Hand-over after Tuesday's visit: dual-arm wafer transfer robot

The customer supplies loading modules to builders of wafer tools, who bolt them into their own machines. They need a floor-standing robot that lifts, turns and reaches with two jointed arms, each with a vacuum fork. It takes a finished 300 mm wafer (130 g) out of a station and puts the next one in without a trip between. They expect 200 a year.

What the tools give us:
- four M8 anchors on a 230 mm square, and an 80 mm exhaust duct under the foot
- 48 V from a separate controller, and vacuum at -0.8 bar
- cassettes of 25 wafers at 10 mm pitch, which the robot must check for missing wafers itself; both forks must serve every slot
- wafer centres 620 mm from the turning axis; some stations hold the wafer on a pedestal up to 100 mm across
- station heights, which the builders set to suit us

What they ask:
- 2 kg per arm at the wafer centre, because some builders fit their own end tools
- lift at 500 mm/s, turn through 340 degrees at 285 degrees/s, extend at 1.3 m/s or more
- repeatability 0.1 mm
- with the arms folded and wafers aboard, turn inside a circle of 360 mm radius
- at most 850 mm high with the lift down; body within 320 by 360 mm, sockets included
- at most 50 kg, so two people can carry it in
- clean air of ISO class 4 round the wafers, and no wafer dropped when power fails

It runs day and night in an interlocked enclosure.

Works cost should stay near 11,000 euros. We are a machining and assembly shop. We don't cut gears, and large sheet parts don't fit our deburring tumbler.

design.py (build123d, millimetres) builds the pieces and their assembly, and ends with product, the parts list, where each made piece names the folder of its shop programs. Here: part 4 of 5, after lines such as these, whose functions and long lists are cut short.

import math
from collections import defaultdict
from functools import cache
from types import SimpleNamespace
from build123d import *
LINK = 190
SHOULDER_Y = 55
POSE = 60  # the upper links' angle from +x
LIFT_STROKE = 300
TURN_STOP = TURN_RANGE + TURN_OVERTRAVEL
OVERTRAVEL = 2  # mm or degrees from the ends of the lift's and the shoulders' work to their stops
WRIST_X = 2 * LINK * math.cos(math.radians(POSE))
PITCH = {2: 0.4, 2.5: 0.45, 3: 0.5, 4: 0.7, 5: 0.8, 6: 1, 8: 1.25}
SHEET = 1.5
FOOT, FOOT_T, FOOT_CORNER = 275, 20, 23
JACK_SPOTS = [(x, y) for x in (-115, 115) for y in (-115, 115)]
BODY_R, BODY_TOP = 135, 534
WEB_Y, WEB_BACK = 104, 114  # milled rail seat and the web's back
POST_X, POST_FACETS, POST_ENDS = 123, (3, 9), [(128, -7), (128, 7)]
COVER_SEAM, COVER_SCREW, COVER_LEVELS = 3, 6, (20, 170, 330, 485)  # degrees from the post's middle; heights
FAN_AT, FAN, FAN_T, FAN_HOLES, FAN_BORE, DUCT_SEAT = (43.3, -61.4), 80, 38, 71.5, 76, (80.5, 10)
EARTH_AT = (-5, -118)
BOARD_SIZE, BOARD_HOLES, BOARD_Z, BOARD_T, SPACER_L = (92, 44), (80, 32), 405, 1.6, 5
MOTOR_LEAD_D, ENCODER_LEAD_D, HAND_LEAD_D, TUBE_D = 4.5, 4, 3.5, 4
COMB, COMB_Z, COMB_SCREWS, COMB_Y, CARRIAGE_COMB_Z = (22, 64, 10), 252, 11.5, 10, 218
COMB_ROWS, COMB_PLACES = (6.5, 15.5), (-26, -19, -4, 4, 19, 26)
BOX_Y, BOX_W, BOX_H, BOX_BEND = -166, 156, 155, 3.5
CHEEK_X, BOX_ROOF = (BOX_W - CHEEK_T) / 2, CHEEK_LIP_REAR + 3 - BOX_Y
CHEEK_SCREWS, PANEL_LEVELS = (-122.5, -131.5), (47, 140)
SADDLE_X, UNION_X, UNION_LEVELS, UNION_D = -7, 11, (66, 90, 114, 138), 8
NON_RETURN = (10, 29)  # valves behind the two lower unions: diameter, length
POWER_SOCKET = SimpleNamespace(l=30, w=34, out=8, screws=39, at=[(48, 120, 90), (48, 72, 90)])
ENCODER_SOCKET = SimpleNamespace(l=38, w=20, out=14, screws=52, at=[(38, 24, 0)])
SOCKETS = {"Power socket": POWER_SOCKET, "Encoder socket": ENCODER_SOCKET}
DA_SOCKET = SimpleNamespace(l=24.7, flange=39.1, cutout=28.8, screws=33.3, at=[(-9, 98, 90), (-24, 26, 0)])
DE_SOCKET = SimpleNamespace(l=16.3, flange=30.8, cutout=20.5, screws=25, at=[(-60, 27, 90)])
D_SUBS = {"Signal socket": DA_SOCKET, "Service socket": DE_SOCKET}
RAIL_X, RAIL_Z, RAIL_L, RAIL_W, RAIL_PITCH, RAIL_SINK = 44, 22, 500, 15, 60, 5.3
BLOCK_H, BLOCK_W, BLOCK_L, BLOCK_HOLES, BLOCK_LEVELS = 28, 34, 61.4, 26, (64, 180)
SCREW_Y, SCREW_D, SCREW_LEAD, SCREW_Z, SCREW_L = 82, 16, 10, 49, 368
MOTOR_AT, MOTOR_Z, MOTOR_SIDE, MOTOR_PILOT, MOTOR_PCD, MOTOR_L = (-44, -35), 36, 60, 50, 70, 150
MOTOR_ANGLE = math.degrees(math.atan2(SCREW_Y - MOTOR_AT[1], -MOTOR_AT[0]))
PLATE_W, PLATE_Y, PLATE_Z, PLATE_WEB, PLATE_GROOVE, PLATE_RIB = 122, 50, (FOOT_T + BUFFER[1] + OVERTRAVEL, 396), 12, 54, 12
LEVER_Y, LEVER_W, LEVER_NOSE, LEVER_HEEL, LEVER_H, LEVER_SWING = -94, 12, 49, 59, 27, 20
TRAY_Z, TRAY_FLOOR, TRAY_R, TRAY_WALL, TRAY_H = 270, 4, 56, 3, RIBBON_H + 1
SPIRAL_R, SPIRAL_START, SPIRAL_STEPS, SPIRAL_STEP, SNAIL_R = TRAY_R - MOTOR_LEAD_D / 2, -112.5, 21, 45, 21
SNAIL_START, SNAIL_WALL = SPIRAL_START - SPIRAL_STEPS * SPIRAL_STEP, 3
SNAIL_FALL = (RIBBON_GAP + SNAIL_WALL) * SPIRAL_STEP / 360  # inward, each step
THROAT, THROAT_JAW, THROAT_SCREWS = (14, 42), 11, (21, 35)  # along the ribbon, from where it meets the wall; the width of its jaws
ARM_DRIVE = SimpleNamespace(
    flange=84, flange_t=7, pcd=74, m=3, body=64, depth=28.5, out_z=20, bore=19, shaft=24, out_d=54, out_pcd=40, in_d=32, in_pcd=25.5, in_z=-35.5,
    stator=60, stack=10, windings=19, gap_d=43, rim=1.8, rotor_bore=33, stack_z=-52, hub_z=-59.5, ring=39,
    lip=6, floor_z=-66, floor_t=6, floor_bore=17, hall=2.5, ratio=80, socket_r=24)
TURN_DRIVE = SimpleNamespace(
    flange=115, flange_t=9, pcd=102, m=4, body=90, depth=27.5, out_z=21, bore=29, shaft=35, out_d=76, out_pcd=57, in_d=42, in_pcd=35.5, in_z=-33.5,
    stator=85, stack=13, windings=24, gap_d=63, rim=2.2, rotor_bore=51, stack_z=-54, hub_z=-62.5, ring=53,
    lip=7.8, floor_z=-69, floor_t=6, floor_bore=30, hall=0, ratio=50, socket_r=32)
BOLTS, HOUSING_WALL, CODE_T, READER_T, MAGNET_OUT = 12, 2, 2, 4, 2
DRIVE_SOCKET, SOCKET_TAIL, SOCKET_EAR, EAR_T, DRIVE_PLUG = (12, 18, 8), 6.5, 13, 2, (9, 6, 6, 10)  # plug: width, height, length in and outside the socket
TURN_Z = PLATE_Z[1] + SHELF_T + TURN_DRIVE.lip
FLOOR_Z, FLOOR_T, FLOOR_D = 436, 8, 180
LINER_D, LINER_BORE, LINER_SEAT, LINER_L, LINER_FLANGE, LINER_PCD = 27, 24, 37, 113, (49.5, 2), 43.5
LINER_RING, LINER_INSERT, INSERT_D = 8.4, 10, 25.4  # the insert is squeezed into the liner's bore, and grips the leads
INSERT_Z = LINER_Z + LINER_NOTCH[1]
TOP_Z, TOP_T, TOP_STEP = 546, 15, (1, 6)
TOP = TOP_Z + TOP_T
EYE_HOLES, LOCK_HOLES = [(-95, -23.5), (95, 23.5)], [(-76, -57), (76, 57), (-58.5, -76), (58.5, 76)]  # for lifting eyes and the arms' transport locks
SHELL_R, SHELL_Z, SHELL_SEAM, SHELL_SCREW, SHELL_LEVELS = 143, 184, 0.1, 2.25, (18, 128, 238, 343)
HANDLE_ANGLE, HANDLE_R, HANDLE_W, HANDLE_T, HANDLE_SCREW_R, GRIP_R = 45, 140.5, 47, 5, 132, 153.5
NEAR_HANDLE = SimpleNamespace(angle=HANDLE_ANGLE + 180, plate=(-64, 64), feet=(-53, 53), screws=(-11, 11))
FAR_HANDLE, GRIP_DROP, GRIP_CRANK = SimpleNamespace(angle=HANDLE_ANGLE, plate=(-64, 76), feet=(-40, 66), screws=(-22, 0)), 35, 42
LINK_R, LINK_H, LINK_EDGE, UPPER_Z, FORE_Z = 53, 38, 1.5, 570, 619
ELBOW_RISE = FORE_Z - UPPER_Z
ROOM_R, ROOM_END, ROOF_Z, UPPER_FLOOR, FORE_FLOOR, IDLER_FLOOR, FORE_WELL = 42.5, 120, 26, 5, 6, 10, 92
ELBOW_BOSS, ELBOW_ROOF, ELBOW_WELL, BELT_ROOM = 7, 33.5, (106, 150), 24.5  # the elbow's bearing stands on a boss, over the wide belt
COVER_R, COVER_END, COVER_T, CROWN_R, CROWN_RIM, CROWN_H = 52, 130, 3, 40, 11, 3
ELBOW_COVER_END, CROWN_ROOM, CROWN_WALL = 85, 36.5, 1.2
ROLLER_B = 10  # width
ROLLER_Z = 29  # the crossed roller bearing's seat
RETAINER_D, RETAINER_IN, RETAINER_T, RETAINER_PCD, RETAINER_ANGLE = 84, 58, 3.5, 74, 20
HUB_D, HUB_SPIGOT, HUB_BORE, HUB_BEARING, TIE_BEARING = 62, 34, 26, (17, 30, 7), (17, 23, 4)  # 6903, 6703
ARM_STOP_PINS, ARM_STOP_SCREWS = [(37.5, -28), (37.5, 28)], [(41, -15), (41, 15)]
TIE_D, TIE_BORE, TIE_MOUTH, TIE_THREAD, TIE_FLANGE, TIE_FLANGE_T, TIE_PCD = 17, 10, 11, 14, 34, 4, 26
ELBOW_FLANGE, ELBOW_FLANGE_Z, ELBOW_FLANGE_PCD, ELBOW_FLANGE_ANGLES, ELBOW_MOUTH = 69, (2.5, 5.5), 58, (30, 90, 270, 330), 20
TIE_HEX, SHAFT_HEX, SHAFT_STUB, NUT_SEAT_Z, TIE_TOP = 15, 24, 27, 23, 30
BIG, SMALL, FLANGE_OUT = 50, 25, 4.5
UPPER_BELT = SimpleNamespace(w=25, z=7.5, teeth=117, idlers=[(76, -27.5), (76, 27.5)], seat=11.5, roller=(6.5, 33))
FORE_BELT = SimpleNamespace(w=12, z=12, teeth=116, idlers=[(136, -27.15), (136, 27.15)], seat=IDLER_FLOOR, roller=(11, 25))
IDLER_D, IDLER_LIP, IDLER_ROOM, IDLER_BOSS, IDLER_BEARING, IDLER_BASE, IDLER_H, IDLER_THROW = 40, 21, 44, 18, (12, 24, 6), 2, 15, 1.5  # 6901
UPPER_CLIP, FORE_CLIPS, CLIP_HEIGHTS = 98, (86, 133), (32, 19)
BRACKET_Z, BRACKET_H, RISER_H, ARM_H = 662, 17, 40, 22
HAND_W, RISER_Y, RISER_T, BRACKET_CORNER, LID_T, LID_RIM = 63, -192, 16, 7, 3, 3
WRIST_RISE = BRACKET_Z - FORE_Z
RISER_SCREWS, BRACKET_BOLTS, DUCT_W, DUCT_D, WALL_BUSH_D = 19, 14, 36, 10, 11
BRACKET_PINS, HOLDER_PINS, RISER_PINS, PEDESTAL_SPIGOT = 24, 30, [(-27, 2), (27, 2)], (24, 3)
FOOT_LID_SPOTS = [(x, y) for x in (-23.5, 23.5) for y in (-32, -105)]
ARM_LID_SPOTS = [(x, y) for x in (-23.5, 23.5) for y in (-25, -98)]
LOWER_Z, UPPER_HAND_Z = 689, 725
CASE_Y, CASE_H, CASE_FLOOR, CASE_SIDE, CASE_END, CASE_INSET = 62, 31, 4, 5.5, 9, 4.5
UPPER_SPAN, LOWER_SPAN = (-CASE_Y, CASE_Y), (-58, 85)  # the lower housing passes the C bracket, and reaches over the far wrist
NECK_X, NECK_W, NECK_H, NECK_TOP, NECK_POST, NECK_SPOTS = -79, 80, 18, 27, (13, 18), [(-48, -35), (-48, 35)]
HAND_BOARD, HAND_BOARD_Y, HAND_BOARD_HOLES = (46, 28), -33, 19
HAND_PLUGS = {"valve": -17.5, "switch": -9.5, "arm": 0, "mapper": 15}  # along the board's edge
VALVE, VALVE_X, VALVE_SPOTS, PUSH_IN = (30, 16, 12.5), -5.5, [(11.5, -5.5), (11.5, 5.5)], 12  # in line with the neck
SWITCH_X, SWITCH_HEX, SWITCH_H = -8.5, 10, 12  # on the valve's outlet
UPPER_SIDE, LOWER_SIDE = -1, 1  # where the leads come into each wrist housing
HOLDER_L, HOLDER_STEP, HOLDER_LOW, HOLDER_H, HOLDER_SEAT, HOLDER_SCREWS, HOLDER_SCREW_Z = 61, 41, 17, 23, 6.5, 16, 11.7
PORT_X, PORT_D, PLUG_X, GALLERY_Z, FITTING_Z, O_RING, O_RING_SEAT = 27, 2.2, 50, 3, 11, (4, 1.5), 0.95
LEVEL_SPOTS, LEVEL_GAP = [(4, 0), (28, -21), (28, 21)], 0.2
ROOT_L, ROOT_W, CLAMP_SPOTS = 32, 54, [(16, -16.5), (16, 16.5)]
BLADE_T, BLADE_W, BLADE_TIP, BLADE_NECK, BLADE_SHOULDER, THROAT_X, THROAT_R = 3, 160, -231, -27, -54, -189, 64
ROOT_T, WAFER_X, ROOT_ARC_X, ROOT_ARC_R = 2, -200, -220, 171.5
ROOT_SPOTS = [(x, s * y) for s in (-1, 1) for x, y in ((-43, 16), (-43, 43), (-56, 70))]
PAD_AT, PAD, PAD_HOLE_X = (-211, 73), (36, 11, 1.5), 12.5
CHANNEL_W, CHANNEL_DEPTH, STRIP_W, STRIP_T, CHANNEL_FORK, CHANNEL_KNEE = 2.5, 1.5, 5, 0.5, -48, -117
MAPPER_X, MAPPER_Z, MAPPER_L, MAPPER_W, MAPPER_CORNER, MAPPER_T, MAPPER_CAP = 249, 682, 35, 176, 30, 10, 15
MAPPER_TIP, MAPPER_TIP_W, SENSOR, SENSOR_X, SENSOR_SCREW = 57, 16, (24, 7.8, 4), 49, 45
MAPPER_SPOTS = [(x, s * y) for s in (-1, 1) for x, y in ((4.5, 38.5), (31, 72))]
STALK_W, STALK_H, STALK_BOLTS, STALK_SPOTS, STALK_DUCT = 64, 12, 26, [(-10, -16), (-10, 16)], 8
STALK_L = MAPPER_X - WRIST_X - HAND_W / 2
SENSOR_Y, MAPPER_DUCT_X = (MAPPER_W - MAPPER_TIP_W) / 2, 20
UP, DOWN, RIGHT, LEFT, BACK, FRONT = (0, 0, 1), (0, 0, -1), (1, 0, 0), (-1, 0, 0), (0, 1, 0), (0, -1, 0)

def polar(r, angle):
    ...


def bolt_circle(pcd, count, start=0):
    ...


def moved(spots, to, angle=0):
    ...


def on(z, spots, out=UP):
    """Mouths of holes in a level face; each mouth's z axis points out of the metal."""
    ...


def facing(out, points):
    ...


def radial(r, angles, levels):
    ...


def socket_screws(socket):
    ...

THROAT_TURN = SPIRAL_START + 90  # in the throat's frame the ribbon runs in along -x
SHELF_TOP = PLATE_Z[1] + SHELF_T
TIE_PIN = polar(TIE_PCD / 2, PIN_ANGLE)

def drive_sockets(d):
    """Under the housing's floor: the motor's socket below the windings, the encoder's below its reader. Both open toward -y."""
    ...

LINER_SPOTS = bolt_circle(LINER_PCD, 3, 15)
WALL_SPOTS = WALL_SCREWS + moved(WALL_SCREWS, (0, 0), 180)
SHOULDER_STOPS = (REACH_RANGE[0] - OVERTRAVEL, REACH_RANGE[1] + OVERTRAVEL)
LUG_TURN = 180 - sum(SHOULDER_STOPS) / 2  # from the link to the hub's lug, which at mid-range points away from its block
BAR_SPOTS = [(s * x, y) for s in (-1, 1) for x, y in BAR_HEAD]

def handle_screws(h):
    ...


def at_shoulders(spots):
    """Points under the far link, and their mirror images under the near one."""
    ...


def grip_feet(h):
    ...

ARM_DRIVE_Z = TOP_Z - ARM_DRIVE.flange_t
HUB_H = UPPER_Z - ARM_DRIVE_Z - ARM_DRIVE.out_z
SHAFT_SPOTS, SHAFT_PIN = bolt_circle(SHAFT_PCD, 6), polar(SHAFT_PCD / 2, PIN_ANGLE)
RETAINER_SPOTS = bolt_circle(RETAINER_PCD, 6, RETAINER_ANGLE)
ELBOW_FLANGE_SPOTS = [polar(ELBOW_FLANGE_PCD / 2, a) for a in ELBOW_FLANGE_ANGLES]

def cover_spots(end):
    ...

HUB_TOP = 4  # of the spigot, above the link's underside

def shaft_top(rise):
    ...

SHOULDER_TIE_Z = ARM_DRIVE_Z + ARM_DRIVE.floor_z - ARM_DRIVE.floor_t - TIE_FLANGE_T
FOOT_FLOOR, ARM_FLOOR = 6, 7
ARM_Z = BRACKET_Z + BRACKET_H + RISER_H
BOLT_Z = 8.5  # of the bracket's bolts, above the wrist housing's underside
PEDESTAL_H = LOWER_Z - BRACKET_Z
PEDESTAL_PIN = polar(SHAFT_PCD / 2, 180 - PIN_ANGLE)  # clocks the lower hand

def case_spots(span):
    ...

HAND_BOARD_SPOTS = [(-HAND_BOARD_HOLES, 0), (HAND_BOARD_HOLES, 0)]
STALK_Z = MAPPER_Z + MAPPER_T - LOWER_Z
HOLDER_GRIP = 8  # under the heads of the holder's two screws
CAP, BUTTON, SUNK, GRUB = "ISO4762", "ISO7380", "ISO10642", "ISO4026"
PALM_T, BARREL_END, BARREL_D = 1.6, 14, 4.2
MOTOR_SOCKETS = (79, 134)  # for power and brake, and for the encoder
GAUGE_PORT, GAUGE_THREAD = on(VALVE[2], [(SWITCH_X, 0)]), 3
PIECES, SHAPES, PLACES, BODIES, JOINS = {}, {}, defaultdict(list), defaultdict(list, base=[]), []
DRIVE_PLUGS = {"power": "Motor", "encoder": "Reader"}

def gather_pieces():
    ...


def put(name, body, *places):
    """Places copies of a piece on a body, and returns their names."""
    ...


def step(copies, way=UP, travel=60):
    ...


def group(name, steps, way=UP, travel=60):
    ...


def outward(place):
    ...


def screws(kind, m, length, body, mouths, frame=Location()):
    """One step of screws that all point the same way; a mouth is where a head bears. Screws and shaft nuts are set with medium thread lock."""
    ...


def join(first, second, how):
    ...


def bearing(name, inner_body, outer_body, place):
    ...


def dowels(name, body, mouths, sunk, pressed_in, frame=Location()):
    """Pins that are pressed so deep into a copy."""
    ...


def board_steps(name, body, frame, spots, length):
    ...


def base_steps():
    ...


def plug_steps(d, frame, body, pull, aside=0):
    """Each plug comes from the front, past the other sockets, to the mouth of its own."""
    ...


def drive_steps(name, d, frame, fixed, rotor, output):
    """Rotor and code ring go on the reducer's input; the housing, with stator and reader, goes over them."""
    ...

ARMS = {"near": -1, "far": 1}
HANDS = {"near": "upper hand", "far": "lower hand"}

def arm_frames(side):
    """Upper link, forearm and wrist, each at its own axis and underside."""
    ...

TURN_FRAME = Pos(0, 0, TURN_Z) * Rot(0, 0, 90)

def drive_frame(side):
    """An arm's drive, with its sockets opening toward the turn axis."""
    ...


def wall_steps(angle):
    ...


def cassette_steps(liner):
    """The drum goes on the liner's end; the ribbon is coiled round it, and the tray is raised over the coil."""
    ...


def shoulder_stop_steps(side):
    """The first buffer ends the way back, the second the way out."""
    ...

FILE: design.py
def turret_steps():
    d, frame, pivot = TURN_DRIVE, TURN_FRAME, Pos(0, LEVER_Y, SHELF_TOP)
    floor, liner = put("Turret floor", "turret", Pos(0, 0, FLOOR_Z)), put("Cable liner", "turret", Pos(0, 0, FLOOR_Z + FLOOR_T))
    insert = put("Liner insert", "turret", Pos(0, 0, INSERT_Z))
    join(insert, liner, "press")
    steps = [*group("turn drive", drive_steps("Turn", d, frame, "carriage", "turn rotor", "turret"), UP, 200),
             screws(CAP, 4, 25, "carriage", on(d.flange_t, bolt_circle(d.pcd, BOLTS)), frame), *plug_steps(d, frame, "carriage", 18),
             step(put("Stop lever", "stop lever", Pos(0, 0, SHELF_TOP))), step(put("Shoulder screw", "carriage", pivot), UP, 40),
             *group("turret floor", [step(floor), *wall_steps(0), *wall_steps(180), screws(SUNK, 5, 20, "turret", on(FLOOR_Z, WALL_SPOTS, DOWN))], UP, 130),
             screws(CAP, 4, 12, "turret", on(FLOOR_Z + FLOOR_T, bolt_circle(d.out_pcd, BOLTS))), step(liner, UP, 220),
             screws(CAP, 3, 8, "turret", on(FLOOR_Z + FLOOR_T + LINER_FLANGE[1], LINER_SPOTS)), step(insert, DOWN, 15), *cassette_steps(liner)]
    top, d = [step(put("Top plate", "turret", Pos(0, 0, TOP_Z)))], ARM_DRIVE
    for k, side in enumerate(ARMS, 1):
        frame = drive_frame(side)
        top += [*group(f"{side} drive", drive_steps("Arm", d, frame, "turret", f"{side} rotor", f"{side} upper link"), DOWN),
                screws(CAP, 3, 20, "turret", on(-d.lip, bolt_circle(d.pcd, BOLTS), DOWN), frame)]
        frame *= Pos(0, 0, SHOULDER_TIE_Z - ARM_DRIVE_Z)
        pin = put("Dowel 3x10", "turret", frame * Pos(*TIE_PIN))
        join(pin, [f"Arm motor housing-{k}"], "press")
        top += [step(pin, DOWN), step(put("Shoulder tie", "turret", frame), DOWN, 150), screws(CAP, 3, 10, "turret", on(0, bolt_circle(TIE_PCD, 6), DOWN), frame)]
    top += [dowels("Dowel 6x12", "turret", on(TOP, at_shoulders(ARM_STOP_PINS)), 6, ["Top plate-1"]),
            screws(GRUB, 8, 12, "turret", on(TOP, EYE_HOLES))]  # the set screws plug the holes for the lifting eyes
    steps += group("top", top, UP, 100) + [screws(CAP, 5, 20, "turret", on(TOP - 6, WALL_SPOTS))] + [s for side in ARMS for s in shoulder_stop_steps(side)]
    return steps + [s for side in ARMS for s in plug_steps(d, drive_frame(side), "turret", 7, 11.5)]


def pulley_step(name, body, frame, shaft, way):
    pulley = put(name, body, frame)
    join(pulley, shaft, "press")
    return step(pulley, way, 40)


def still_pulley_steps(name, body, frame, tie_):
    """z = 0 is the underside of the link round the pulley."""
    sleeve = put("Tie sleeve", body, frame * on(TIE_TOP, [(0, 0)], DOWN)[0])
    join(sleeve, tie_, "press")
    return [pulley_step(name, body, frame, tie_, UP), step(put("Tie nut", body, frame * Pos(0, 0, NUT_SEAT_Z))), step(sleeve)]


def roller_steps(link, next_link, frame, clocked, kind):
    """The crossed roller bearing at a link's far end, with the shaft that carries the next link and is clocked to it."""
    rise, raised = (ELBOW_RISE, frame * Pos(0, 0, ELBOW_BOSS)) if kind == "Elbow" else (WRIST_RISE, frame)
    inner, outer = bearing("Joint bearing", next_link, link, raised * Pos(0, 0, ROLLER_Z))
    shaft = put(f"{kind} shaft", next_link, clocked)
    return shaft, [step(inner + outer), step(put("Bearing ring", link, raised * Pos(0, 0, LINK_H))),
                   screws(SUNK, 3, 10, link, on(LINK_H + RETAINER_T, RETAINER_SPOTS), raised), step(shaft, DOWN),
                   dowels("Dowel 3x10", next_link, on(shaft_top(rise), [SHAFT_PIN]), 7, shaft, clocked),
                   step(put(f"{kind} spacer", next_link, raised * Pos(0, 0, ROLLER_Z + ROLLER_B)))]


def belt_step(name, body, frame, belt, side):
    """The slack belt is fed through the tunnel between a link's two pockets, before its pulleys and idlers are there. The near one mirrors the far one."""
    place = Pos(0, 0, belt.z) if side == "far" else Pos(0, 0, belt.z + belt.w) * Rot(180, 0, 0)
    return {"put": put(name, body, frame * place), "in_place": "threaded"}


def idler_steps(name, body, frame, belt):
    steps = []
    for at in belt.idlers:
        place = frame * Pos(*at, belt.seat)
        eccentric, roller = put("Idler eccentric", body, place), put(name, body, place)
        rings = [put("Idler bearing", body, place * Pos(0, 0, IDLER_BASE + k * IDLER_BEARING[2])) for k in (0, 1)]
        join(rings[0] + rings[1], eccentric, "press")
        join(rings[0] + rings[1], roller, "press")
        steps += [*group(roller[0], [step(eccentric), *(step(r) for r in rings), step(roller)]), screws(CAP, 5, 25, body, on(IDLER_H, [(IDLER_THROW, 0)]), place)]
    return steps


def clip_step(body, place, height):
    return step(put(f"Lead clip {height}", body, place), outward(place), 45)


def cover_steps(body, frame, underside, name="Link cover", end=COVER_END):
    frame *= Pos(LINK, 0, COVER_T) * Rot(0, 180, 0) if underside else Pos(0, 0, LINK_H - COVER_T)
    return [step(put(name, body, frame), outward(frame), 4), screws(SUNK, 3, 8, body, on(COVER_T, cover_spots(end)), frame)]


def arm_steps(k, side):
    """Each belt's idlers go in last, and are set from above before the cover closes. The belts are meshed with the arm at 0, where its zero holes line up."""
    (upper, fore, _), s = arm_frames(side), ARMS[side]
    link, forearm, hand = f"{side} upper link", f"{side} forearm", HANDS[side]
    elbow, wrist = upper * Pos(LINK, 0, 0), fore * Pos(LINK, 0, 0)
    with_turret, with_link = drive_frame(side) * Pos(0, 0, UPPER_Z - ARM_DRIVE_Z), elbow * Pos(0, 0, ELBOW_RISE)
    with_forearm, with_hand = fore * Pos(0, 0, -ELBOW_RISE), wrist * Rot(0, 0, s * POSE)
    hub = put("Shoulder hub", link, upper * Pos(0, 0, -HUB_H) * Rot(0, 0, s * LUG_TURN))
    steady = bearing("Hub bearing", "turret", link, upper * Pos(0, 0, HUB_TOP - HUB_BEARING[2]))
    shaft, elbow_steps = roller_steps(link, forearm, elbow, with_forearm, "Elbow")
    elbow_steady = bearing("Tie bearing", link, forearm, elbow * Pos(0, 0, shaft_top(ELBOW_RISE) - TIE_BEARING[2]))
    tie_ = put("Elbow tie", link, elbow * Pos(0, 0, ELBOW_FLANGE_Z[0]))
    join(steady[1], hub, "press")
    join(elbow_steady[1], shaft, "press")
    first = [step(put("Upper link", link, upper)), *elbow_steps, step(elbow_steady[0] + elbow_steady[1]), belt_step("Wide arm belt", link, upper, UPPER_BELT, side),
             pulley_step("Elbow drive pulley", forearm, with_forearm, shaft, DOWN), step(tie_, DOWN, 90),
             screws(BUTTON, 4, 10, link, on(ELBOW_FLANGE_Z[0], ELBOW_FLANGE_SPOTS, DOWN), elbow), *cover_steps(link, upper, True, "Elbow cover", ELBOW_COVER_END)]
    shaft, wrist_steps = roller_steps(forearm, hand, wrist, with_hand, "Wrist")
    back = wrist * Rot(0, 0, 180)
    second = [step(put("Forearm", forearm, fore)), *wrist_steps, belt_step("Arm belt", forearm, back, FORE_BELT, side), pulley_step("Wrist pulley", hand, with_hand, shaft, DOWN),
              clip_step(forearm, fore * Pos(FORE_CLIPS[1], 0, ROOF_Z) * Rot(180, 0, 0), CLIP_HEIGHTS[1]), *cover_steps(forearm, fore, True)]
    return [step(hub), step(steady[0] + steady[1]), *group(link, first),
            screws(CAP, 3, 20, link, on(UPPER_FLOOR, bolt_circle(ARM_DRIVE.out_pcd, BOLTS)), upper),
            *still_pulley_steps("Shoulder pulley", "turret", with_turret, [f"Shoulder tie-{k}"]), clip_step(link, upper * Pos(UPPER_CLIP, 0, UPPER_FLOOR), CLIP_HEIGHTS[0]),
            *idler_steps("Wide idler", link, upper, UPPER_BELT), *cover_steps(link, upper, False),
            *group(forearm, second), screws(CAP, 4, 12, forearm, on(FORE_FLOOR, SHAFT_SPOTS), fore),
            *still_pulley_steps("Elbow pulley", link, with_link, tie_), clip_step(forearm, fore * Pos(FORE_CLIPS[0], 0, IDLER_FLOOR), CLIP_HEIGHTS[1]),
            *idler_steps("Narrow idler", forearm, back, FORE_BELT), *cover_steps(forearm, fore, False)]


def hand_board_frame(z, side):
    return Pos(WRIST_X, side * HAND_BOARD_Y, z + CASE_FLOOR) * Rot(0, 0, 90 - 90 * side)


def hand_steps(body, z, level, span, side):
    """All that goes in and on a wrist housing."""
    frame = Pos(WRIST_X, 0, z)
    holder = frame * Pos(NECK_X - HOLDER_L, 0, 0)
    seated = holder * Pos(0, 0, HOLDER_SEAT)
    walls = facing(LEFT, [(CASE_SIDE - HAND_W / 2, 0, FITTING_Z)]) + facing(FRONT, [(0, CASE_END - CASE_Y, FITTING_Z)]) * (side == UPPER_SIDE)
    bushes = [put("Wall bush", body, frame * mouth) for mouth in walls]
    join(sum(bushes, []), [f"{level} wrist housing-1"], "press")
    steps = [step(bush, way, 8) for bush, way in zip(bushes, (RIGHT, BACK))] + board_steps("Hand board", body, hand_board_frame(z, side), HAND_BOARD_SPOTS, 10)
    valve = frame * Pos(VALVE_X, 0, CASE_FLOOR)
    steps += [step(put("Vacuum valve", body, valve), UP, 32), screws(CAP, 3, 16, body, on(VALVE[2], VALVE_SPOTS), valve),
              step(put("Vacuum switch", body, valve * GAUGE_PORT[0]), UP, 20),
              dowels("Dowel 4x12", body, facing(LEFT, [(NECK_X, y, HOLDER_SCREW_Z) for y in (-HOLDER_PINS, HOLDER_PINS)]), 7, [f"{level} wrist housing-1"], frame)]
    blade, strip = put("Blade", body, seated), put("Channel strip", body, seated * Pos(0, 0, BLADE_T - STRIP_T))
    pads = put("Vacuum pad", body, *(seated * Pos(PAD_AT[0], s * PAD_AT[1], BLADE_T - STRIP_T) for s in (-1, 1)))
    join(strip + pads, blade, "glue")
    return steps + [  # the holder's two plugs and its fitting go in with thread sealant
        *group(f"{body} holder", [step(put("Blade holder", body, holder)), screws(GRUB, 4, 4, body, facing(RIGHT, [(HOLDER_L - 0.2, 0, GALLERY_Z)]), holder),
                                  screws(BUTTON, 4, 6, body, on(HOLDER_H, [(PLUG_X, 0)]), holder), screws(GRUB, 5, 6, body, on(HOLDER_SEAT - 6, LEVEL_SPOTS, DOWN), holder),
                                  step(put("Vacuum fitting", body, holder * facing(RIGHT, [(HOLDER_L, 0, FITTING_Z)])[0]), RIGHT, 10)], LEFT, 30),
        screws(CAP, 4, 16, body, facing(LEFT, [(HOLDER_L - HOLDER_GRIP, y, HOLDER_SCREW_Z) for y in (-HOLDER_SCREWS, HOLDER_SCREWS)]), holder),
        step(put("O-ring", body, seated * Pos(PORT_X, 0, -(LEVEL_GAP + O_RING_SEAT) / 2)), UP, 15),
        *group(f"{body} fork", [step(blade), step(strip), step(pads), step(put("Root plate", body, seated * Pos(0, 0, BLADE_T))),
                                screws(SUNK, 2, 4, body, on(BLADE_T + ROOT_T, ROOT_SPOTS), seated)], UP, 15),
        step(put("Clamp plate", body, seated * Pos(0, 0, BLADE_T + ROOT_T)), UP, 10), screws(SUNK, 4, 16, body, on(HOLDER_LOW, CLAMP_SPOTS), holder),
        step(put("Neck lid", body, frame * Pos(0, 0, NECK_H)), UP, 15), screws(SUNK, 3, 16, body, on(NECK_TOP, NECK_SPOTS), frame),
        step(put(f"{level} wrist lid", body, frame * Pos(0, 0, CASE_H)), UP, 10), screws(SUNK, 3, 8, body, on(CASE_H + LID_T, case_spots(span)), frame)]


def lower_hand_steps():
    body, wrist, mapper = "lower hand", arm_frames("far")[2], Pos(MAPPER_X, 0, MAPPER_Z)
    stalk, sunk = mapper * Pos(0, 0, MAPPER_T), MAPPER_T - SENSOR[2]
    head = [step(put("Mapper base", body, mapper)),
            step(put("Beam emitter", body, mapper * Pos(SENSOR_X, -SENSOR_Y, sunk)) + put("Beam receiver", body, mapper * Pos(SENSOR_X, SENSOR_Y, sunk))),
            step(put("Sensor cover", body, *(stalk * Pos(0, y) for y in (-SENSOR_Y, SENSOR_Y)))),
            screws(BUTTON, 3, 10, body, on(MAPPER_T + SHEET, [(SENSOR_SCREW, -SENSOR_Y), (SENSOR_SCREW, SENSOR_Y)]), mapper),
            step(put("Mapper cap", body, stalk)), screws(SUNK, 3, 20, body, on(MAPPER_CAP, MAPPER_SPOTS), stalk)]
    case = [step(put("Lower wrist housing", body, Pos(WRIST_X, 0, LOWER_Z))), step(put("Mapper stalk", body, stalk), RIGHT),
            screws(CAP, 4, 12, body, facing(RIGHT, [(7 - STALK_L, y, STALK_H / 2) for y in (-STALK_BOLTS, STALK_BOLTS)]), stalk),
            *group("mapper", head, RIGHT), screws(SUNK, 4, 20, body, on(STALK_H, STALK_SPOTS), stalk)]
    pedestal = put("Pedestal", body, wrist)
    return [*group("pedestal", [step(pedestal), dowels("Dowel 3x10", body, on(PEDESTAL_H, [PEDESTAL_PIN]), 6.5, pedestal, wrist)]),
            *group("lower case", case), screws(CAP, 4, 40, body, on(PEDESTAL_H + CASE_FLOOR, SHAFT_SPOTS), wrist),
            *hand_steps(body, LOWER_Z, "Lower", LOWER_SPAN, LOWER_SIDE)]


def upper_hand_steps():
    body, wrist, arm = "upper hand", arm_frames("near")[2], Pos(WRIST_X, -CASE_Y, ARM_Z)
    riser = [(WRIST_X + x, RISER_Y + RISER_T / 2) for x in (-RISER_SCREWS, RISER_SCREWS)]
    beam, post = put("Bracket arm", body, arm), Pos(WRIST_X, RISER_Y + RISER_T / 2, BRACKET_Z + BRACKET_H)
    upright = put("Riser", body, post)
    pinned = [step(upright), *(dowels("Dowel 3x10", body, mouths, 6, upright, post) for mouths in (on(0, RISER_PINS, DOWN), on(RISER_H, RISER_PINS)))]
    top = [step(beam), dowels("Dowel 4x12", body, facing(BACK, [(WRIST_X + x, -CASE_Y, UPPER_HAND_Z + BOLT_Z) for x in (-BRACKET_PINS, BRACKET_PINS)]), 7, beam),
           step(put("Upper wrist housing", body, Pos(WRIST_X, 0, UPPER_HAND_Z)), BACK),
           screws(CAP, 5, 20, body, facing(BACK, [(WRIST_X + x, CASE_END - CASE_Y, UPPER_HAND_Z + BOLT_Z) for x in (-BRACKET_BOLTS, BRACKET_BOLTS)])),
           *hand_steps(body, UPPER_HAND_Z, "Upper", UPPER_SPAN, UPPER_SIDE)]
    return [*group("bracket", [step(put("Bracket foot", body, wrist)), *group("riser", pinned),
                               screws(CAP, 5, 16, body, on(BRACKET_Z + BRACKET_H - 8, riser, DOWN))]),
            screws(CAP, 4, 12, body, on(FOOT_FLOOR, SHAFT_SPOTS), wrist),
            step(put("Foot lid", body, wrist * Pos(0, 0, BRACKET_H - LID_T))), screws(SUNK, 3, 8, body, on(BRACKET_H, FOOT_LID_SPOTS), wrist)], [
        *group("upper case", top), screws(CAP, 5, 16, body, on(ARM_Z + 8, riser)),
        step(put("Arm lid", body, arm * Pos(0, 0, ARM_H - LID_T))), screws(SUNK, 3, 8, body, on(ARM_H, ARM_LID_SPOTS), arm)]


def skin_steps():
    floor, panel = Pos(0, 0, FOOT_T), Pos(0, BOX_Y, FOOT_T)
    steps = [step(put("Body cover", "base", floor), BACK, 150), step(put("Front cover", "base", floor * Rot(0, 0, 180)), FRONT, 150)]
    for angle in (a + b for a in (0, 180) for b in (-COVER_SCREW, COVER_SCREW)):  # low heads, for the shell turns over them
        steps.append(step(put("Low head screw M3x8", "base", *(floor * m for m in radial(BODY_R, [angle], COVER_LEVELS))), (*polar(1, angle), 0), 10))
    steps += [step(put("Right cheek", "base", panel * Pos(CHEEK_X, 0, 0)) + put("Left cheek", "base", panel * Pos(-CHEEK_X, 0, 0)), FRONT),
              screws(CAP, 4, 20, "base", on(8, [(s * CHEEK_X, y) for s in (-1, 1) for y in CHEEK_SCREWS], DOWN))]
    face = Plane(origin=(0, BOX_Y, FOOT_T), x_dir=RIGHT, z_dir=FRONT).location
    fitted = [step(put("Connector panel", "base", panel))]
    for name, socket in SOCKETS.items():
        fitted += [step(put(name, "base", *(face * Pos(x, z) * Rot(0, 0, a) for x, z, a in socket.at)), BACK), screws(BUTTON, 3, 5, "base", on(0, socket_screws(socket)), face)]
    for name, socket in D_SUBS.items():
        fitted += [step(put(name, "base", *(face * Pos(x, z) * Rot(0, 0, a) for x, z, a in socket.at)), BACK),
                   step(put("Screwlock", "base", *(face * Pos(*p) for p in socket_screws(socket))), FRONT, 10)]
    unions, saddles = [(UNION_X, z) for z in UNION_LEVELS], [(SADDLE_X, z) for z in PANEL_LEVELS]
    fitted += [step(put("Bulkhead union", "base", *(face * Pos(*p) for p in unions)), FRONT), step(put("Union nut", "base", *(face * Pos(*p, -SHEET - 4) for p in unions)), BACK),
               step(put("Tie saddle", "base", *(face * Pos(*p, -SHEET - 7) for p in saddles)), BACK), screws(BUTTON, 3, 8, "base", on(0, saddles), face)]
    valves = put("Non-return valve", "base", *(face * Pos(*p, BOX_Y - UNION_REAR) * Rot(180, 0, 0) for p in unions[:len(ARMS)]))
    for k, valve in enumerate(valves, 1):
        join([valve], [f"Bulkhead union-{k}"], "press")
    fitted.append(step(valves, BACK))
    steps += [*group("panel", fitted, FRONT), screws(BUTTON, 3, 8, "base", on(0, [(x, z) for x in (-CHEEK_X, CHEEK_X) for z in PANEL_LEVELS]), face)]
    steps += [step(put("Levelling sleeve", "base", *on(0, JACK_SPOTS))), step(put("Sleeve nut", "base", *on(FOOT_T, JACK_SPOTS)))]
    steps += [step(put("Seam bar", "turret", Rot(0, 0, a) * Pos(0, 0, TOP_Z)), (*polar(1, a), 0)) for a in (0, 180)] + [screws(CAP, 3, 12, "turret", on(TOP - 6, BAR_SPOTS))]
    for a in (0, 180):
        half, band = (put(name, "turret", Rot(0, 0, a) * Pos(0, 0, SHELL_Z)) for name in ("Shell half", "Shell band"))
        join(band, half, "glue")
        steps += group(f"shell {a}", [step(half), step(band, (*polar(1, a - 90), 0), 160)], (*polar(1, a + 90), 0), 160)
    return steps + [screws(BUTTON, 3, 5, "turret", radial(SHELL_R, [a + b], SHELL_LEVELS), Pos(0, 0, SHELL_Z)) for a in (0, 180) for b in (-SHELL_SCREW, SHELL_SCREW)]


HANDLES = {"near": NEAR_HANDLE, "far": FAR_HANDLE}


def handle_steps():
    """The transport handles stand in the arms' way: they are unscrewed before the robot runs."""
    steps = []
    for side, h in HANDLES.items():
        body, frame = f"{side} handle", Rot(0, 0, h.angle) * Pos(0, 0, TOP)
        plate = step(put(f"{side.title()} handle plate", body, frame))
        if h is NEAR_HANDLE:
            grip = [step(put("Near grip", body, frame * Pos(GRIP_R, 0, HANDLE_T))), screws(CAP, 5, 12, body, on(0, grip_feet(h), DOWN), frame)]
        else:
            grip = [step(put("Far grip", body, frame * Pos(GRIP_R, 0, 0)), DOWN), screws(SUNK, 5, 12, body, on(HANDLE_T, grip_feet(h)), frame)]
        steps += [*group(body, [plate, *grip], (*polar(1, h.angle), 0)),
                  *(screws(BUTTON, 5, 12, f"{body} screw {k}", on(HANDLE_T, [spot]), frame) for k, spot in enumerate(handle_screws(h), 1))]
    return steps


def assembly_order():
    gather_pieces()
    steps = base_steps() + turret_steps() + skin_steps() + arm_steps(1, "near") + arm_steps(2, "far")
    bracket, upper_case = upper_hand_steps()
    return steps + bracket + lower_hand_steps() + upper_case + handle_steps()


def copies(name):
    return [place * SHAPES[name] for place in PLACES[name]]


# ================================================================ cables and tubes
MOTOR_LEAD, ENCODER_LEAD, HAND_LEAD, TUBE = (MOTOR_LEAD_D, "orange rubber"), (ENCODER_LEAD_D, "green rubber"), (HAND_LEAD_D, "grey rubber"), (TUBE_D, "blue plastic")

LIFT_LEAD, PANEL_LEAD, THIN_LEAD, EARTH_LEAD = (6, "orange rubber"), (4.5, "grey rubber"), (1.8, "black rubber"), (3, "#a0c020 rubber")
LEAD_KINDS = {"power": MOTOR_LEAD, "encoder": ENCODER_LEAD, "signal": HAND_LEAD, "tube": TUBE}
SOCKET_REAR, UNION_REAR, TURN_IN_Y, RISER_FOOT = BOX_Y + 14, BOX_Y + 18, -120, 170
TUBES_IN_Y = (-110, -104)  # the near and the far arm's tube turn in behind their non-return valves, clear of the other leads
LOOP_Z, SPREAD_Z, ABREAST, INNER_RISERS = 70, 453, 1.95, [(75, -41, 230), (81, -47, 110)]
# Through the cassette the arms' eight leads stand one on the other as a ribbon; none is twisted.
STACKED = [("near", "tube"), ("near", "power"), ("far", "encoder"), ("far", "tube"), ("far", "signal"), ("far", "power"), ("near", "encoder"), ("near", "signal")]  # from below
COMB_SEAT = dict(zip(STACKED, [(0, 0), (0, 1), (0, 2), (0, 3), (1, 3), (1, 0), (1, 1), (1, 2)]))  # row, place
RIBBON_Z = [TRAY_Z + sum(LEAD_KINDS[kind][0] for _, kind in STACKED[:level]) + LEAD_KINDS[name[1]][0] / 2 for level, name in enumerate(STACKED)]
UNDER_TRAY, STACK, RISER_ROWS, RISER_SPREAD = CARRIAGE_COMB_Z + 20.5, 4.7, (68, 77), 5  # on the way from the comb to the throat
SPIRAL_EXIT, EXIT_TURN = [(0.85, 7.5, 0.02, 0.85), (0.35, 20, 0.09, 1.35)], 27  # on the way up to the liner: share of the way in that is left, height, and slopes inward and upward
LINER_PLACES = {name: SNAIL_START - SPIRAL_STEP * (len(STACKED) + len(SPIRAL_EXIT) - level) - EXIT_TURN for level, name in enumerate(STACKED)}
PAST_TRAY = {"power": (55, 31), "encoder": (52, 40)}  # where the turn drive's own leads rise
# At each joint of an arm, tube and cable lie abreast in a coil, which its longer swing winds tighter.
COIL_BEND, CURL, OVER_NUT, UNDER_TIE = 12.5, 14, UPPER_FLOOR + CLIP_HEIGHTS[0], 0.35
SHOULDER_COIL = SimpleNamespace(z=(OVER_NUT, OVER_NUT), start=0, turns=1, to=80)
ELBOW_COIL = SimpleNamespace(z=(OVER_NUT, IDLER_FLOOR + CLIP_HEIGHTS[1]), start=-2 * POSE, turns=2, to=72)
WRIST_COIL = SimpleNamespace(z=(2, ROOF_Z - CLIP_HEIGHTS[1]), start=-90 - POSE, turns=1, to=48)
BOARD_PLUGS = {"supply": 27, "sensors": 11, "service": -4, "fan": -18}  # up the junction board's front edge
HAND_OUTLETS = {"near": -6.5, "far": 5.5}  # along its lower edge
PLUG_RISE = SPACER_L + BOARD_T + 2.4
SOCKET_X, SOCKET_Y = POST_X - PLUG_RISE, BOARD_SIZE[1] / 2
HAND_PLUG_Y, HAND_PLUG_Z = HAND_BOARD_Y + HAND_BOARD[1] / 2, CASE_FLOOR + PLUG_RISE + 1
CASES = {"near": (UPPER_HAND_Z, UPPER_SIDE), "far": (LOWER_Z, LOWER_SIDE)}


def lead(kind, *stations):
    """A cable along (body, point) corners, each rounded to 3.4 diameters, and (body, point, direction) stations on curves."""
    (d, finish), points = kind, [Vector(s[1]) for s in stations]
    ways = [(b - a).normalized() for a, b in zip(points, points[1:])]
    through = [(stations[0][0], points[0], ways[0])]
    for (body, _, *way), p, before, after in zip(stations[1:], points[1:], ways, ways[1:]):
        setback = 3.4 * d * math.tan(math.radians(before.get_angle(after)) / 2)
        through += [(body, p, Vector(way[0]).normalized())] if way else [(body, p - before * setback, before), (body, p + after * setback, after)]
    through.append((stations[-1][0], points[-1], ways[-1]))
    kept = [t for t, last in zip(through, [None] + through) if not last or (t[1] - last[1]).dot(t[2]) > 1]
    return {"d": d, "finish": finish, "through": [[body, [round(v, 2) for v in p], [round(v, 3) for v in way]] for body, p, way in kept]}


def via(body, *points, frame=Location()):
    return [(body, tuple((frame * Pos(*p)).position)) for p in points]


def from_panel(x, height, rear=SOCKET_REAR, turn_in=TURN_IN_Y):
    return via("base", (x, rear, FOOT_T + height), (x, turn_in, FOOT_T + height))


def from_socket(socket, which, across=0):
    x, height, _ = socket.at[which]
    return from_panel(x + across, height)


def hanging_loop(row, place):
    """Down through the body's comb, and up through the carriage's."""
    fixed, moving, y, low = POST_X - COMB_ROWS[row], PLATE_W / 2 - COMB_ROWS[1 - row], COMB_PLACES[place], LOOP_Z + 9 * row
    return via("base", (fixed, y, COMB_Z), (fixed, y, low)) + via("carriage", (moving, y + COMB_Y, low), (moving, y + COMB_Y, CARRIAGE_COMB_Z))


def to_carriage(row, place):
    """Up the body's wall and over into the comb."""
    x, top = POST_X - COMB_ROWS[row], COMB_Z + 26 + 7 * place
    foot = INNER_RISERS[place] if row else (x - 32 + 3 * place, -51 - 6 * place, RISER_FOOT + 10 * place)
    return via("base", foot, (*foot[:2], top), (x, COMB_PLACES[place], top)) + hanging_loop(row, place)


def on_spiral(body, r, angle, z, inward, up=0):
    """A station on a curve that runs clockwise, so far inward and upward in a step."""
    return body, (*polar(r, angle), z), Vector(*polar(r, angle - 90)) * math.radians(SPIRAL_STEP) - Vector(*polar(inward, angle), -up)


def clock_spring(name, way):
    """From the carriage's comb under the tray to its throat, round the spiral into the drum, and up the liner. The lower a lead lies, the further it runs on before it rises."""
    level, (row, place), (x, y, _) = STACKED.index(name), COMB_SEAT[name], way[-1][1]
    z, low, across, spot = RIBBON_Z[level], UNDER_TRAY + STACK * place, RISER_SPREAD * (place - 1) - SPIRAL_R, polar(LINER_RING, LINER_PLACES[name])
    way = way + via("carriage", (x, y, low)) + via("carriage", (RISER_ROWS[row], across, low), (RISER_ROWS[row], across, z), (THROAT[1] + 3, -SPIRAL_R, z), frame=Rot(0, 0, THROAT_TURN))
    inward, last = (SPIRAL_R - SNAIL_R) / SPIRAL_STEPS, len(STACKED) - level
    way += [on_spiral("carriage" if k < SPIRAL_STEPS / 2 else "turret", SPIRAL_R - inward * k, SPIRAL_START - SPIRAL_STEP * k, z, inward * (k > 0)) for k in range(SPIRAL_STEPS)]
    for k in range(last + 1):
        r, angle, climbed = SNAIL_R - SNAIL_FALL * k, SNAIL_START - SPIRAL_STEP * k, RIBBON_Z[-1] - STACK * (last - k)
        risen = min(2, max(0, (climbed - z) / STACK + 1))  # it leaves the ribbon over two steps
        way.append(on_spiral("turret", r, angle, max(z + STACK * risen ** 2 / 4, climbed), SNAIL_FALL, STACK * risen / 2))
    for share, height, inward, up in SPIRAL_EXIT:
        angle, left = angle - SPIRAL_STEP, r - LINER_RING
        way.append(("turret", (*polar(LINER_RING + share * left, angle), RIBBON_Z[-1] + height), Vector(*polar(1, angle - 90), up) - Vector(*polar(inward * left, angle))))
    return way + [("turret", (*spot, INSERT_Z), UP)] + via("turret", (*spot, SPREAD_Z + 10 * (name[1] in DRIVE_PLUGS)))


def to_plug(d, kind, frame, body, straight):
    x, y, z = drive_sockets(d)[kind][0], -DRIVE_SOCKET[1] / 2 - DRIVE_PLUG[3], d.floor_z - d.floor_t - DRIVE_SOCKET[2] / 2
    return via(body, (x, y - straight, z), (x, y, z), frame=frame)


def pigtail(d, frame, body):
    """From the motor's socket up to the windings."""
    return lead(MOTOR_LEAD, *via(body, (-d.socket_r, 0, d.floor_z), (1 - (d.gap_d + d.stator) / 4, 0, d.stack_z - (d.windings - d.stack) / 2), frame=frame))


def coil(c, frame, inner, outer, hand, offset, up=1):
    """Out of a joint's bore, round a curl and then round the axis, and off along the frame's x."""
    (first, last), o, centre = c.z, hand * offset, Vector(COIL_BEND - 1, CURL)
    r, meets = centre.length + CURL, math.degrees(math.atan2(centre.Y, centre.X))
    curl = [(Vector(-1, o, first - up * COIL_BEND), Vector(0, 0, up))]
    curl += [(centre + Vector(*polar(CURL - o, a), first), Vector(*polar(1, a + 90))) for a in (-90 + (meets + 90) * k / 3 for k in range(4))]
    way = [(inner, p.rotate(Axis.Z, c.start), t.rotate(Axis.Z, c.start)) for p, t in curl]
    slant = math.asin(r / c.to)
    sweep = 360 * c.turns - 90 + math.degrees(slant) - meets - c.start
    steps = math.ceil(sweep / 45)
    for k in range(1, steps + 1):
        a = meets + c.start + sweep * k / steps
        way.append((inner if k < steps / 2 else outer, Vector(*polar(r - o, a), first + (last - first) * k / steps), Vector(*polar(1, a + 90))))
    way.append((outer, Vector(c.to - o * math.tan(slant / 2), o, last)))
    origin = frame.position
    return [(body, (frame * Pos(p.X, hand * p.Y, p.Z)).position, *((frame * Pos(t.X, hand * t.Y, t.Z)).position - origin for t in ts)) for body, p, *ts in way]


def through_arm(side, x):
    """From under the shoulder's tie, through both links, into the wrist shaft; x: its side of the pair at both ends."""
    (upper, fore, _), s, link, forearm = arm_frames(side), ARMS[side], f"{side} upper link", f"{side} forearm"
    y, (high, low) = -s * x, (ELBOW_COIL.z[1], WRIST_COIL.z[1])
    way = via("turret", (x, s * SHOULDER_Y, SPREAD_Z), (x, s * SHOULDER_Y, SHOULDER_TIE_Z + 15)) + coil(SHOULDER_COIL, upper, "turret", link, s, y)
    way += via(link, (UPPER_CLIP + 10, y, OVER_NUT), (ELBOW_WELL[1] - 4, y, UNDER_TIE), (LINK + 1.5, y, UNDER_TIE), frame=upper)
    way += coil(ELBOW_COIL, fore, link, forearm, -s, y) + via(forearm, (FORE_CLIPS[0] + 10, y, high), (FORE_CLIPS[1] - 15, y, low), frame=fore)
    wrist = coil(WRIST_COIL, fore * Pos(LINK, 0) * Rot(0, 0, 180), HANDS[side], forearm, -s, -y, -1)
    return way + [(body, p, *(-t for t in ts)) for body, p, *ts in wrist[::-1]]


def in_case(side, *points):
    """Points in a wrist housing, +y being the side where the leads come in."""
    z, s = CASES[side]
    return via(HANDS[side], *((x, s * y, h) for x, y, h in points), frame=Pos(WRIST_X, 0, z))


def into_case(side, x, z):
    """Straight up the far wrist; from the near one round the C bracket."""
    if side == "far":
        return in_case(side, (x, SHOULDER_Y, z))
    riser, low, high = -RISER_Y - RISER_T / 2, BRACKET_Z + FOOT_FLOOR + 3 - UPPER_HAND_Z, FITTING_Z
    return in_case(side, (x, SHOULDER_Y, low), (x, riser, low), (x, riser, high), (x, CASE_Y - CASE_END - 7, high), *[(x, 30, z)] * (z > high))


def base_leads():
    motor, face = Pos(*MOTOR_AT, MOTOR_Z) * Rot(0, 0, MOTOR_ANGLE), -MOTOR_SIDE / 2 - 10
    out = [lead(kind, *start, *via("base", (0, face - 30, z), (0, face, z), frame=motor))
           for kind, start, z in zip((LIFT_LEAD, ENCODER_LEAD), (from_socket(POWER_SOCKET, 0, 10), from_socket(ENCODER_SOCKET, 0, -16)), MOTOR_SOCKETS)]

    def to_board(plug, y, dz=0):
        z = BOARD_Z + BOARD_PLUGS[plug] + dz
        return via("base", (SOCKET_X, y, RISER_FOOT - 40), (SOCKET_X, y, z), (SOCKET_X, -SOCKET_Y, z))

    out += [lead(PANEL_LEAD, *from_socket(DA_SOCKET, 0), *to_board("supply", -62)), lead(PANEL_LEAD, *from_socket(DA_SOCKET, 1), *to_board("sensors", -56)),
            lead(PANEL_LEAD, *from_socket(DE_SOCKET, 0, 1), *to_board("service", -50))]
    for s, colour in ((-1, "red rubber"), (1, "black rubber")):
        fan = Pos(*FAN_AT, FOOT_T + FAN_T / 2) * Rot(0, 0, MOTOR_ANGLE)
        out.append(lead((1.5, colour), *via("base", (28 + s, -FAN / 2, 0), (28 + s, -FAN / 2 - 10, 0), frame=fan), *to_board("fan", s - 44, -s)))
    (x, height, _), (lug_x, lug_y), down, low = POWER_SOCKET.at[0], EARTH_AT, SOCKET_REAR + 12, FOOT_T + BARREL_D / 2
    high = FOOT_T + height - 9
    return out + [lead(EARTH_LEAD, *via("base", (x, SOCKET_REAR, high), (x, down, high), (x, down, low), (x, lug_y, low), (lug_x + BARREL_END, lug_y, low)))]


def turn_leads():
    out = [pigtail(TURN_DRIVE, TURN_FRAME, "carriage")]
    for name, start, place, straight in (("power", from_socket(POWER_SOCKET, 0, -7), 4, 26), ("encoder", from_socket(ENCODER_SOCKET, 0, 16), 5, 4)):
        way, end = start + to_carriage(0, place), to_plug(TURN_DRIVE, name, TURN_FRAME, "carriage", straight)
        past = via("carriage", (*way[-1][1][:2], CARRIAGE_COMB_Z + 12), (*PAST_TRAY[name], TRAY_Z - 12), (*PAST_TRAY[name], end[0][1][2]))
        out.append(lead(LEAD_KINDS[name], *way, *past, *end))
    return out


def arm_leads(k, side):
    drive, s = drive_frame(side), ARMS[side]
    out = [pigtail(ARM_DRIVE, drive, "turret")]
    for name, start in (("power", from_socket(POWER_SOCKET, 1, 11 * s)), ("encoder", from_socket(ENCODER_SOCKET, 0, 8 * s - 2))):
        out.append(lead(LEAD_KINDS[name], *clock_spring((side, name), start + to_carriage(*COMB_SEAT[side, name])), *to_plug(ARM_DRIVE, name, drive, "turret", 10)))
    tube, bend = clock_spring((side, "tube"), from_panel(UNION_X, UNION_LEVELS[k], UNION_REAR + NON_RETURN[1] - PUSH_IN, TUBES_IN_Y[k]) + to_carriage(*COMB_SEAT[side, "tube"])), HAND_W / 2 - CASE_SIDE - 2.5
    out.append(lead(TUBE, *tube, *through_arm(side, ABREAST), *into_case(side, ABREAST, FITTING_Z),
                    *in_case(side, (bend, 22, FITTING_Z), (bend, 0, FITTING_Z), (VALVE_X + VALVE[0] / 2 - PUSH_IN, 0, FITTING_Z))))
    z, (row, place), over, x = BOARD_Z - BOARD_SIZE[0] / 2, COMB_SEAT[side, "signal"], CASE_FLOOR + VALVE[2] + 7.5, HAND_PLUGS["arm"]
    way = via("base", (SOCKET_X, HAND_OUTLETS[side], z), (SOCKET_X, HAND_OUTLETS[side], z - 8), (POST_X - COMB_ROWS[row], COMB_PLACES[place], COMB_Z + 60))
    return out + [lead(HAND_LEAD, *clock_spring((side, "signal"), way + hanging_loop(row, place)), *through_arm(side, -ABREAST), *into_case(side, -ABREAST, over),
                       *in_case(side, (x, HAND_PLUG_Y + 15.5, over), (x, HAND_PLUG_Y + 5.5, HAND_PLUG_Z), (x, HAND_PLUG_Y, HAND_PLUG_Z)))]


def hand_leads(side):
    """The tube from the valve to the fork's holder, and the leads of valve and vacuum switch."""
    s, y, z, top = CASES[side][1], HAND_PLUG_Y, HAND_PLUG_Z, CASE_FLOOR + VALVE[2] + SWITCH_H - 2.5
    valve, switch, gauge = s * HAND_PLUGS["valve"], s * HAND_PLUGS["switch"], VALVE_X + SWITCH_X
    to_valve = [(valve, -VALVE[1] / 2, z)] if valve < 0 else [(valve, -6, z), (VALVE_X + VALVE[0] / 2, -6, z)]
    over = [(switch - 4, y + 6.5, top)] if switch > 0 else []
    return [lead(TUBE, *in_case(side, (VALVE_X - VALVE[0] / 2 + PUSH_IN, 0, FITTING_Z), (NECK_X + 16 - PUSH_IN, 0, FITTING_Z))),
            lead(THIN_LEAD, *in_case(side, (valve, y, z), *to_valve)),
            lead(THIN_LEAD, *in_case(side, (switch, y, z), (switch, y + 6, z), *over, (gauge, y + 7.5, top), (gauge, -SWITCH_HEX / 2, top)))]


def mapper_lead(s):
    x, duct, level, groove = HAND_PLUGS["mapper"] - s, MAPPER_X + MAPPER_DUCT_X, STALK_Z + 4.5, MAPPER_Z + MAPPER_T - SENSOR[2] / 2
    return lead(THIN_LEAD, *in_case("far", (x, HAND_PLUG_Y, HAND_PLUG_Z), (x, HAND_PLUG_Y + 3, HAND_PLUG_Z), (x, HAND_PLUG_Y + 10, level), (x, s, level), (HAND_W / 2, s, level)),
                *via("lower hand", (duct, s, LOWER_Z + level), (duct, s * SENSOR_Y / 2, LOWER_Z + level), (duct, s * (SENSOR_Y - 15), groove),
                     (duct, s * SENSOR_Y, groove), (MAPPER_X + SENSOR_X - SENSOR[0] / 2, s * SENSOR_Y, groove)))


def cables():
    arms = [c for k, side in enumerate(ARMS) for c in arm_leads(k, side) + hand_leads(side)]
    return base_leads() + turn_leads() + arms + [mapper_lead(-1), mapper_lead(1)]


# ================================================================ motion
UNSCREWED, STOWED, HANDLE_AWAY = 16 * 360, -HANDLE_T / PITCH[5] * 360, 250  # without its handle a screw goes home and plugs its hole
HANDLE_SCREWS = [f"{side} handle screw {k}" for side in ARMS for k in (1, 2)]


# Each range runs from stop to stop; the controller keeps the axes inside LIFT_STROKE, TURN_RANGE and REACH_RANGE.
LIFT_STOPS = (-OVERTRAVEL, LIFT_STROKE + OVERTRAVEL)


def stops():
    out = [{"joint": "lift", "at": at, "between": pair} for at, pair in zip(LIFT_STOPS, (["Carriage plate-1", "Buffer-1"], ["Nut bracket-1", "Buffer-3"]))]
    out += [{"joint": "turn", "at": s * TURN_STOP, "between": ["Turret floor-1", "Stop lever-1"]} for s in (-1, 1)]
    return out + [{"joint": f"{side} shoulder", "at": at, "between": [f"Shoulder hub-{k + 1}", f"Shoulder buffer-{2 * k + n}"]}
                  for k, side in enumerate(ARMS) for n, at in enumerate(SHOULDER_STOPS, 1)]


def joints():
    out = [{"name": "lift", "type": "slide", "on": "base", "moves": "carriage", "at": [0, WEB_Y - RAIL_W, BLOCK_LEVELS[0]], "axis": UP, "range": list(LIFT_STOPS)},
           {"name": "lift screw", "type": "hinge", "on": "base", "moves": "lift screw", "at": [0, SCREW_Y, SCREW_Z], "axis": UP},
           {"name": "lift rotor", "type": "hinge", "on": "base", "moves": "lift rotor", "at": [*MOTOR_AT, MOTOR_Z], "axis": UP},
           {"name": "turn", "type": "hinge", "on": "carriage", "moves": "turret", "at": [0, 0, FLOOR_Z], "axis": UP, "range": [-TURN_STOP, TURN_STOP]},
           {"name": "stop lever", "type": "hinge", "on": "carriage", "moves": "stop lever", "at": [0, LEVER_Y, SHELF_TOP], "axis": UP, "range": [-LEVER_SWING, LEVER_SWING],
            "holds_by": ["Stop buffer-1", "Stop lever-1"]},
           {"name": "turn rotor", "type": "hinge", "on": "carriage", "moves": "turn rotor", "at": [0, 0, TURN_Z], "axis": UP}]
    for side, s in ARMS.items():
        shoulder, elbow, wrist = (list(frame.position) for frame in arm_frames(side))
        axis, (back, out_) = [0, 0, s], SHOULDER_STOPS
        h = HANDLES[side]
        held_by = {f"{side} handle screw {k}": spot for k, spot in enumerate(moved(handle_screws(h), (0, 0), h.angle), 1)}
        out += [{"name": f"{side} shoulder", "type": "hinge", "on": "turret", "moves": f"{side} upper link", "at": shoulder, "axis": axis, "range": [back, out_],
                 "after": {f"{side} handle": HANDLE_AWAY, **dict.fromkeys(held_by, STOWED)}},
                {"name": f"{side} rotor", "type": "hinge", "on": "turret", "moves": f"{side} rotor", "at": [*shoulder[:2], ARM_DRIVE_Z], "axis": axis},
                {"name": f"{side} elbow", "type": "hinge", "on": f"{side} upper link", "moves": f"{side} forearm", "at": elbow, "axis": axis, "range": [-2 * out_, -2 * back]},
                {"name": f"{side} wrist", "type": "hinge", "on": f"{side} forearm", "moves": HANDS[side], "at": wrist, "axis": axis, "range": [back, out_]}]
        out += [{"name": name, "type": "screw", "on": "turret", "moves": name, "at": [*spot, TOP], "axis": UP, "pitch": PITCH[5], "range": [STOWED, UNSCREWED],
                 "comes_out": True} for name, spot in held_by.items()]
        out.append({"name": f"{side} handle", "type": "slide", "on": "turret", "moves": f"{side} handle", "at": [*polar(HANDLE_R, h.angle), TOP],
                    "axis": [*polar(1, h.angle), 0], "range": [0, HANDLE_AWAY], "loose": True, "after": dict.fromkeys(held_by, UNSCREWED)})
    return out


def couples():
    out = [{"follows": "lift screw", "drive": "lift", "ratio": -360 / SCREW_LEAD, "between": ["Ball screw-1", "Ball nut-1"], "unit": True},
           {"follows": "lift rotor", "drive": "lift screw", "between": ["Motor pulley-1", "Screw pulley-1"], "belt": "Lift belt-1"},
           {"follows": "turn rotor", "drive": "turn", "ratio": -TURN_DRIVE.ratio, "between": ["Turn reducer input-1", "Turn reducer output-1"], "unit": True}]
    for k, side in enumerate(ARMS, 1):  # each belt rides on its link round a still pulley, so the next joint turns the other way
        out += [{"follows": f"{side} rotor", "drive": f"{side} shoulder", "ratio": -ARM_DRIVE.ratio, "between": [f"Arm reducer input-{k}", f"Arm reducer output-{k}"], "unit": True},
                {"follows": f"{side} elbow", "drive": f"{side} shoulder", "ratio": -BIG / SMALL, "between": [f"Elbow drive pulley-{k}", f"Shoulder pulley-{k}"], "belt": f"Wide arm belt-{k}"},
                {"follows": f"{side} wrist", "drive": f"{side} elbow", "ratio": -SMALL / BIG, "between": [f"Wrist pulley-{k}", f"Elbow pulley-{k}"], "belt": f"Arm belt-{k}"}]
    return out


if __name__ == "__main__":
    order = assembly_order()
    assembly = Compound(children=[
        *copies("Foot plate"),  # Foot plate
        *copies("Dowel 4x20"),  # Dowel 4x20
        *copies("Buffer"),  # Buffer
        *copies("Ball screw"),  # Ball screw
        *copies("Thrust bracket"),  # Thrust bracket
        *copies("Steady bracket"),  # Steady bracket
        *copies("Thrust bearing inner ring"),  # Thrust bearing inner ring
        *copies("Thrust bearing outer ring"),  # Thrust bearing outer ring
        *copies("Steady bearing inner ring"),  # Steady bearing inner ring
        *copies("Steady bearing outer ring"),  # Steady bearing outer ring
        *copies("Ball nut"),  # Ball nut
        *copies("Nut bracket"),  # Nut bracket
        *copies("Cap screw M5x16"),  # Cap screw M5x16
        *copies("Thrust cap"),  # Thrust cap
        *copies("Countersunk screw M3x10"),  # Countersunk screw M3x10
        *copies("Ball screw lock nut"),  # Ball screw lock nut
        *copies("Key 3x10"),  # Key 3x10
        *copies("Screw pulley"),  # Screw pulley
        *copies("Set screw M4x8"),  # Set screw M4x8
        *copies("Lift belt"),  # Lift belt
        *copies("Backbone"),  # Backbone
        *copies("Rail"),  # Rail
        *copies("Cap screw M4x16"),  # Cap screw M4x16
        *copies("Rail block"),  # Rail block
        *copies("Cap screw M6x20"),  # Cap screw M6x20
        *copies("Cap screw M5x20"),  # Cap screw M5x20
        *copies("Carriage plate"),  # Carriage plate
        *copies("Gusset"),  # Gusset
        *copies("Cable comb"),  # Cable comb
        *copies("Cap screw M4x30"),  # Cap screw M4x30
        *copies("Cable tray"),  # Cable tray
        *copies("Ribbon clamp"),  # Ribbon clamp
        *copies("Cable drum"),  # Cable drum
        *copies("Nut M3"),  # Nut M3
        *copies("Cap screw M4x8"),  # Cap screw M4x8
        *copies("Shelf"),  # Shelf
        *copies("Zero post"),  # Zero post
        *copies("Cap screw M4x20"),  # Cap screw M4x20
        *copies("Dowel 4x12"),  # Dowel 4x12
        *copies("Turn stop"),  # Turn stop
        *copies("Stop buffer"),  # Stop buffer
        *copies("Cap screw M5x30"),  # Cap screw M5x30
        *copies("Lift motor"),  # Lift motor
        *copies("Lift motor shaft"),  # Lift motor shaft
        *copies("Key 5x16"),  # Key 5x16
        *copies("Motor pulley"),  # Motor pulley
        *copies("Set screw M4x6"),  # Set screw M4x6
        *copies("Motor mount"),  # Motor mount
        *copies("Washer M5"),  # Washer M5
        *copies("Cap screw M5x25"),  # Cap screw M5x25
        *copies("Fan"),  # Fan
        *copies("Cap screw M4x45"),  # Cap screw M4x45
        *copies("Earth terminal"),  # Earth terminal
        *copies("Side post"),  # Side post
        *copies("Board spacer"),  # Board spacer
        *copies("Junction board"),  # Junction board
        *copies("Cap screw M3x12"),  # Cap screw M3x12
        *copies("Top ring"),  # Top ring
        *copies("Countersunk screw M5x20"),  # Countersunk screw M5x20
        *copies("Countersunk screw M4x20"),  # Countersunk screw M4x20
        *copies("Turret floor"),  # Turret floor
        *copies("Cable liner"),  # Cable liner
        *copies("Liner insert"),  # Liner insert
        *copies("Turn rotor hub"),  # Turn rotor hub
        *copies("Turn rotor"),  # Turn rotor
        *copies("Turn motor housing"),  # Turn motor housing
        *copies("Turn stator"),  # Turn stator
        *copies("Motor socket"),  # Motor socket
        *copies("Reader socket"),  # Reader socket
        *copies("Turn reducer housing"),  # Turn reducer housing
        *copies("Turn reducer output"),  # Turn reducer output
        *copies("Turn reducer input"),  # Turn reducer input
        *copies("Turn code ring"),  # Turn code ring
        *copies("Cap screw M3x35"),  # Cap screw M3x35
        *copies("Cap screw M3x6"),  # Cap screw M3x6
        *copies("Turn encoder reader"),  # Turn encoder reader
        *copies("Cap screw M2.5x8"),  # Cap screw M2.5x8
        *copies("Cap screw M4x25"),  # Cap screw M4x25
        *copies("Motor plug"),  # Motor plug
        *copies("Reader plug"),  # Reader plug
        *copies("Stop lever"),  # Stop lever
        *copies("Shoulder screw"),  # Shoulder screw
        *copies("Turret wall"),  # Turret wall
        *copies("Cap screw M4x12"),  # Cap screw M4x12
        *copies("Cap screw M3x8"),  # Cap screw M3x8
        *copies("Top plate"),  # Top plate
        *copies("Arm rotor hub"),  # Arm rotor hub
        *copies("Arm rotor"),  # Arm rotor
        *copies("Arm motor housing"),  # Arm motor housing
        *copies("Arm stator"),  # Arm stator
        *copies("Arm reducer housing"),  # Arm reducer housing
        *copies("Arm reducer output"),  # Arm reducer output
        *copies("Arm reducer input"),  # Arm reducer input
        *copies("Arm code ring"),  # Arm code ring
        *copies("Cap screw M3x30"),  # Cap screw M3x30
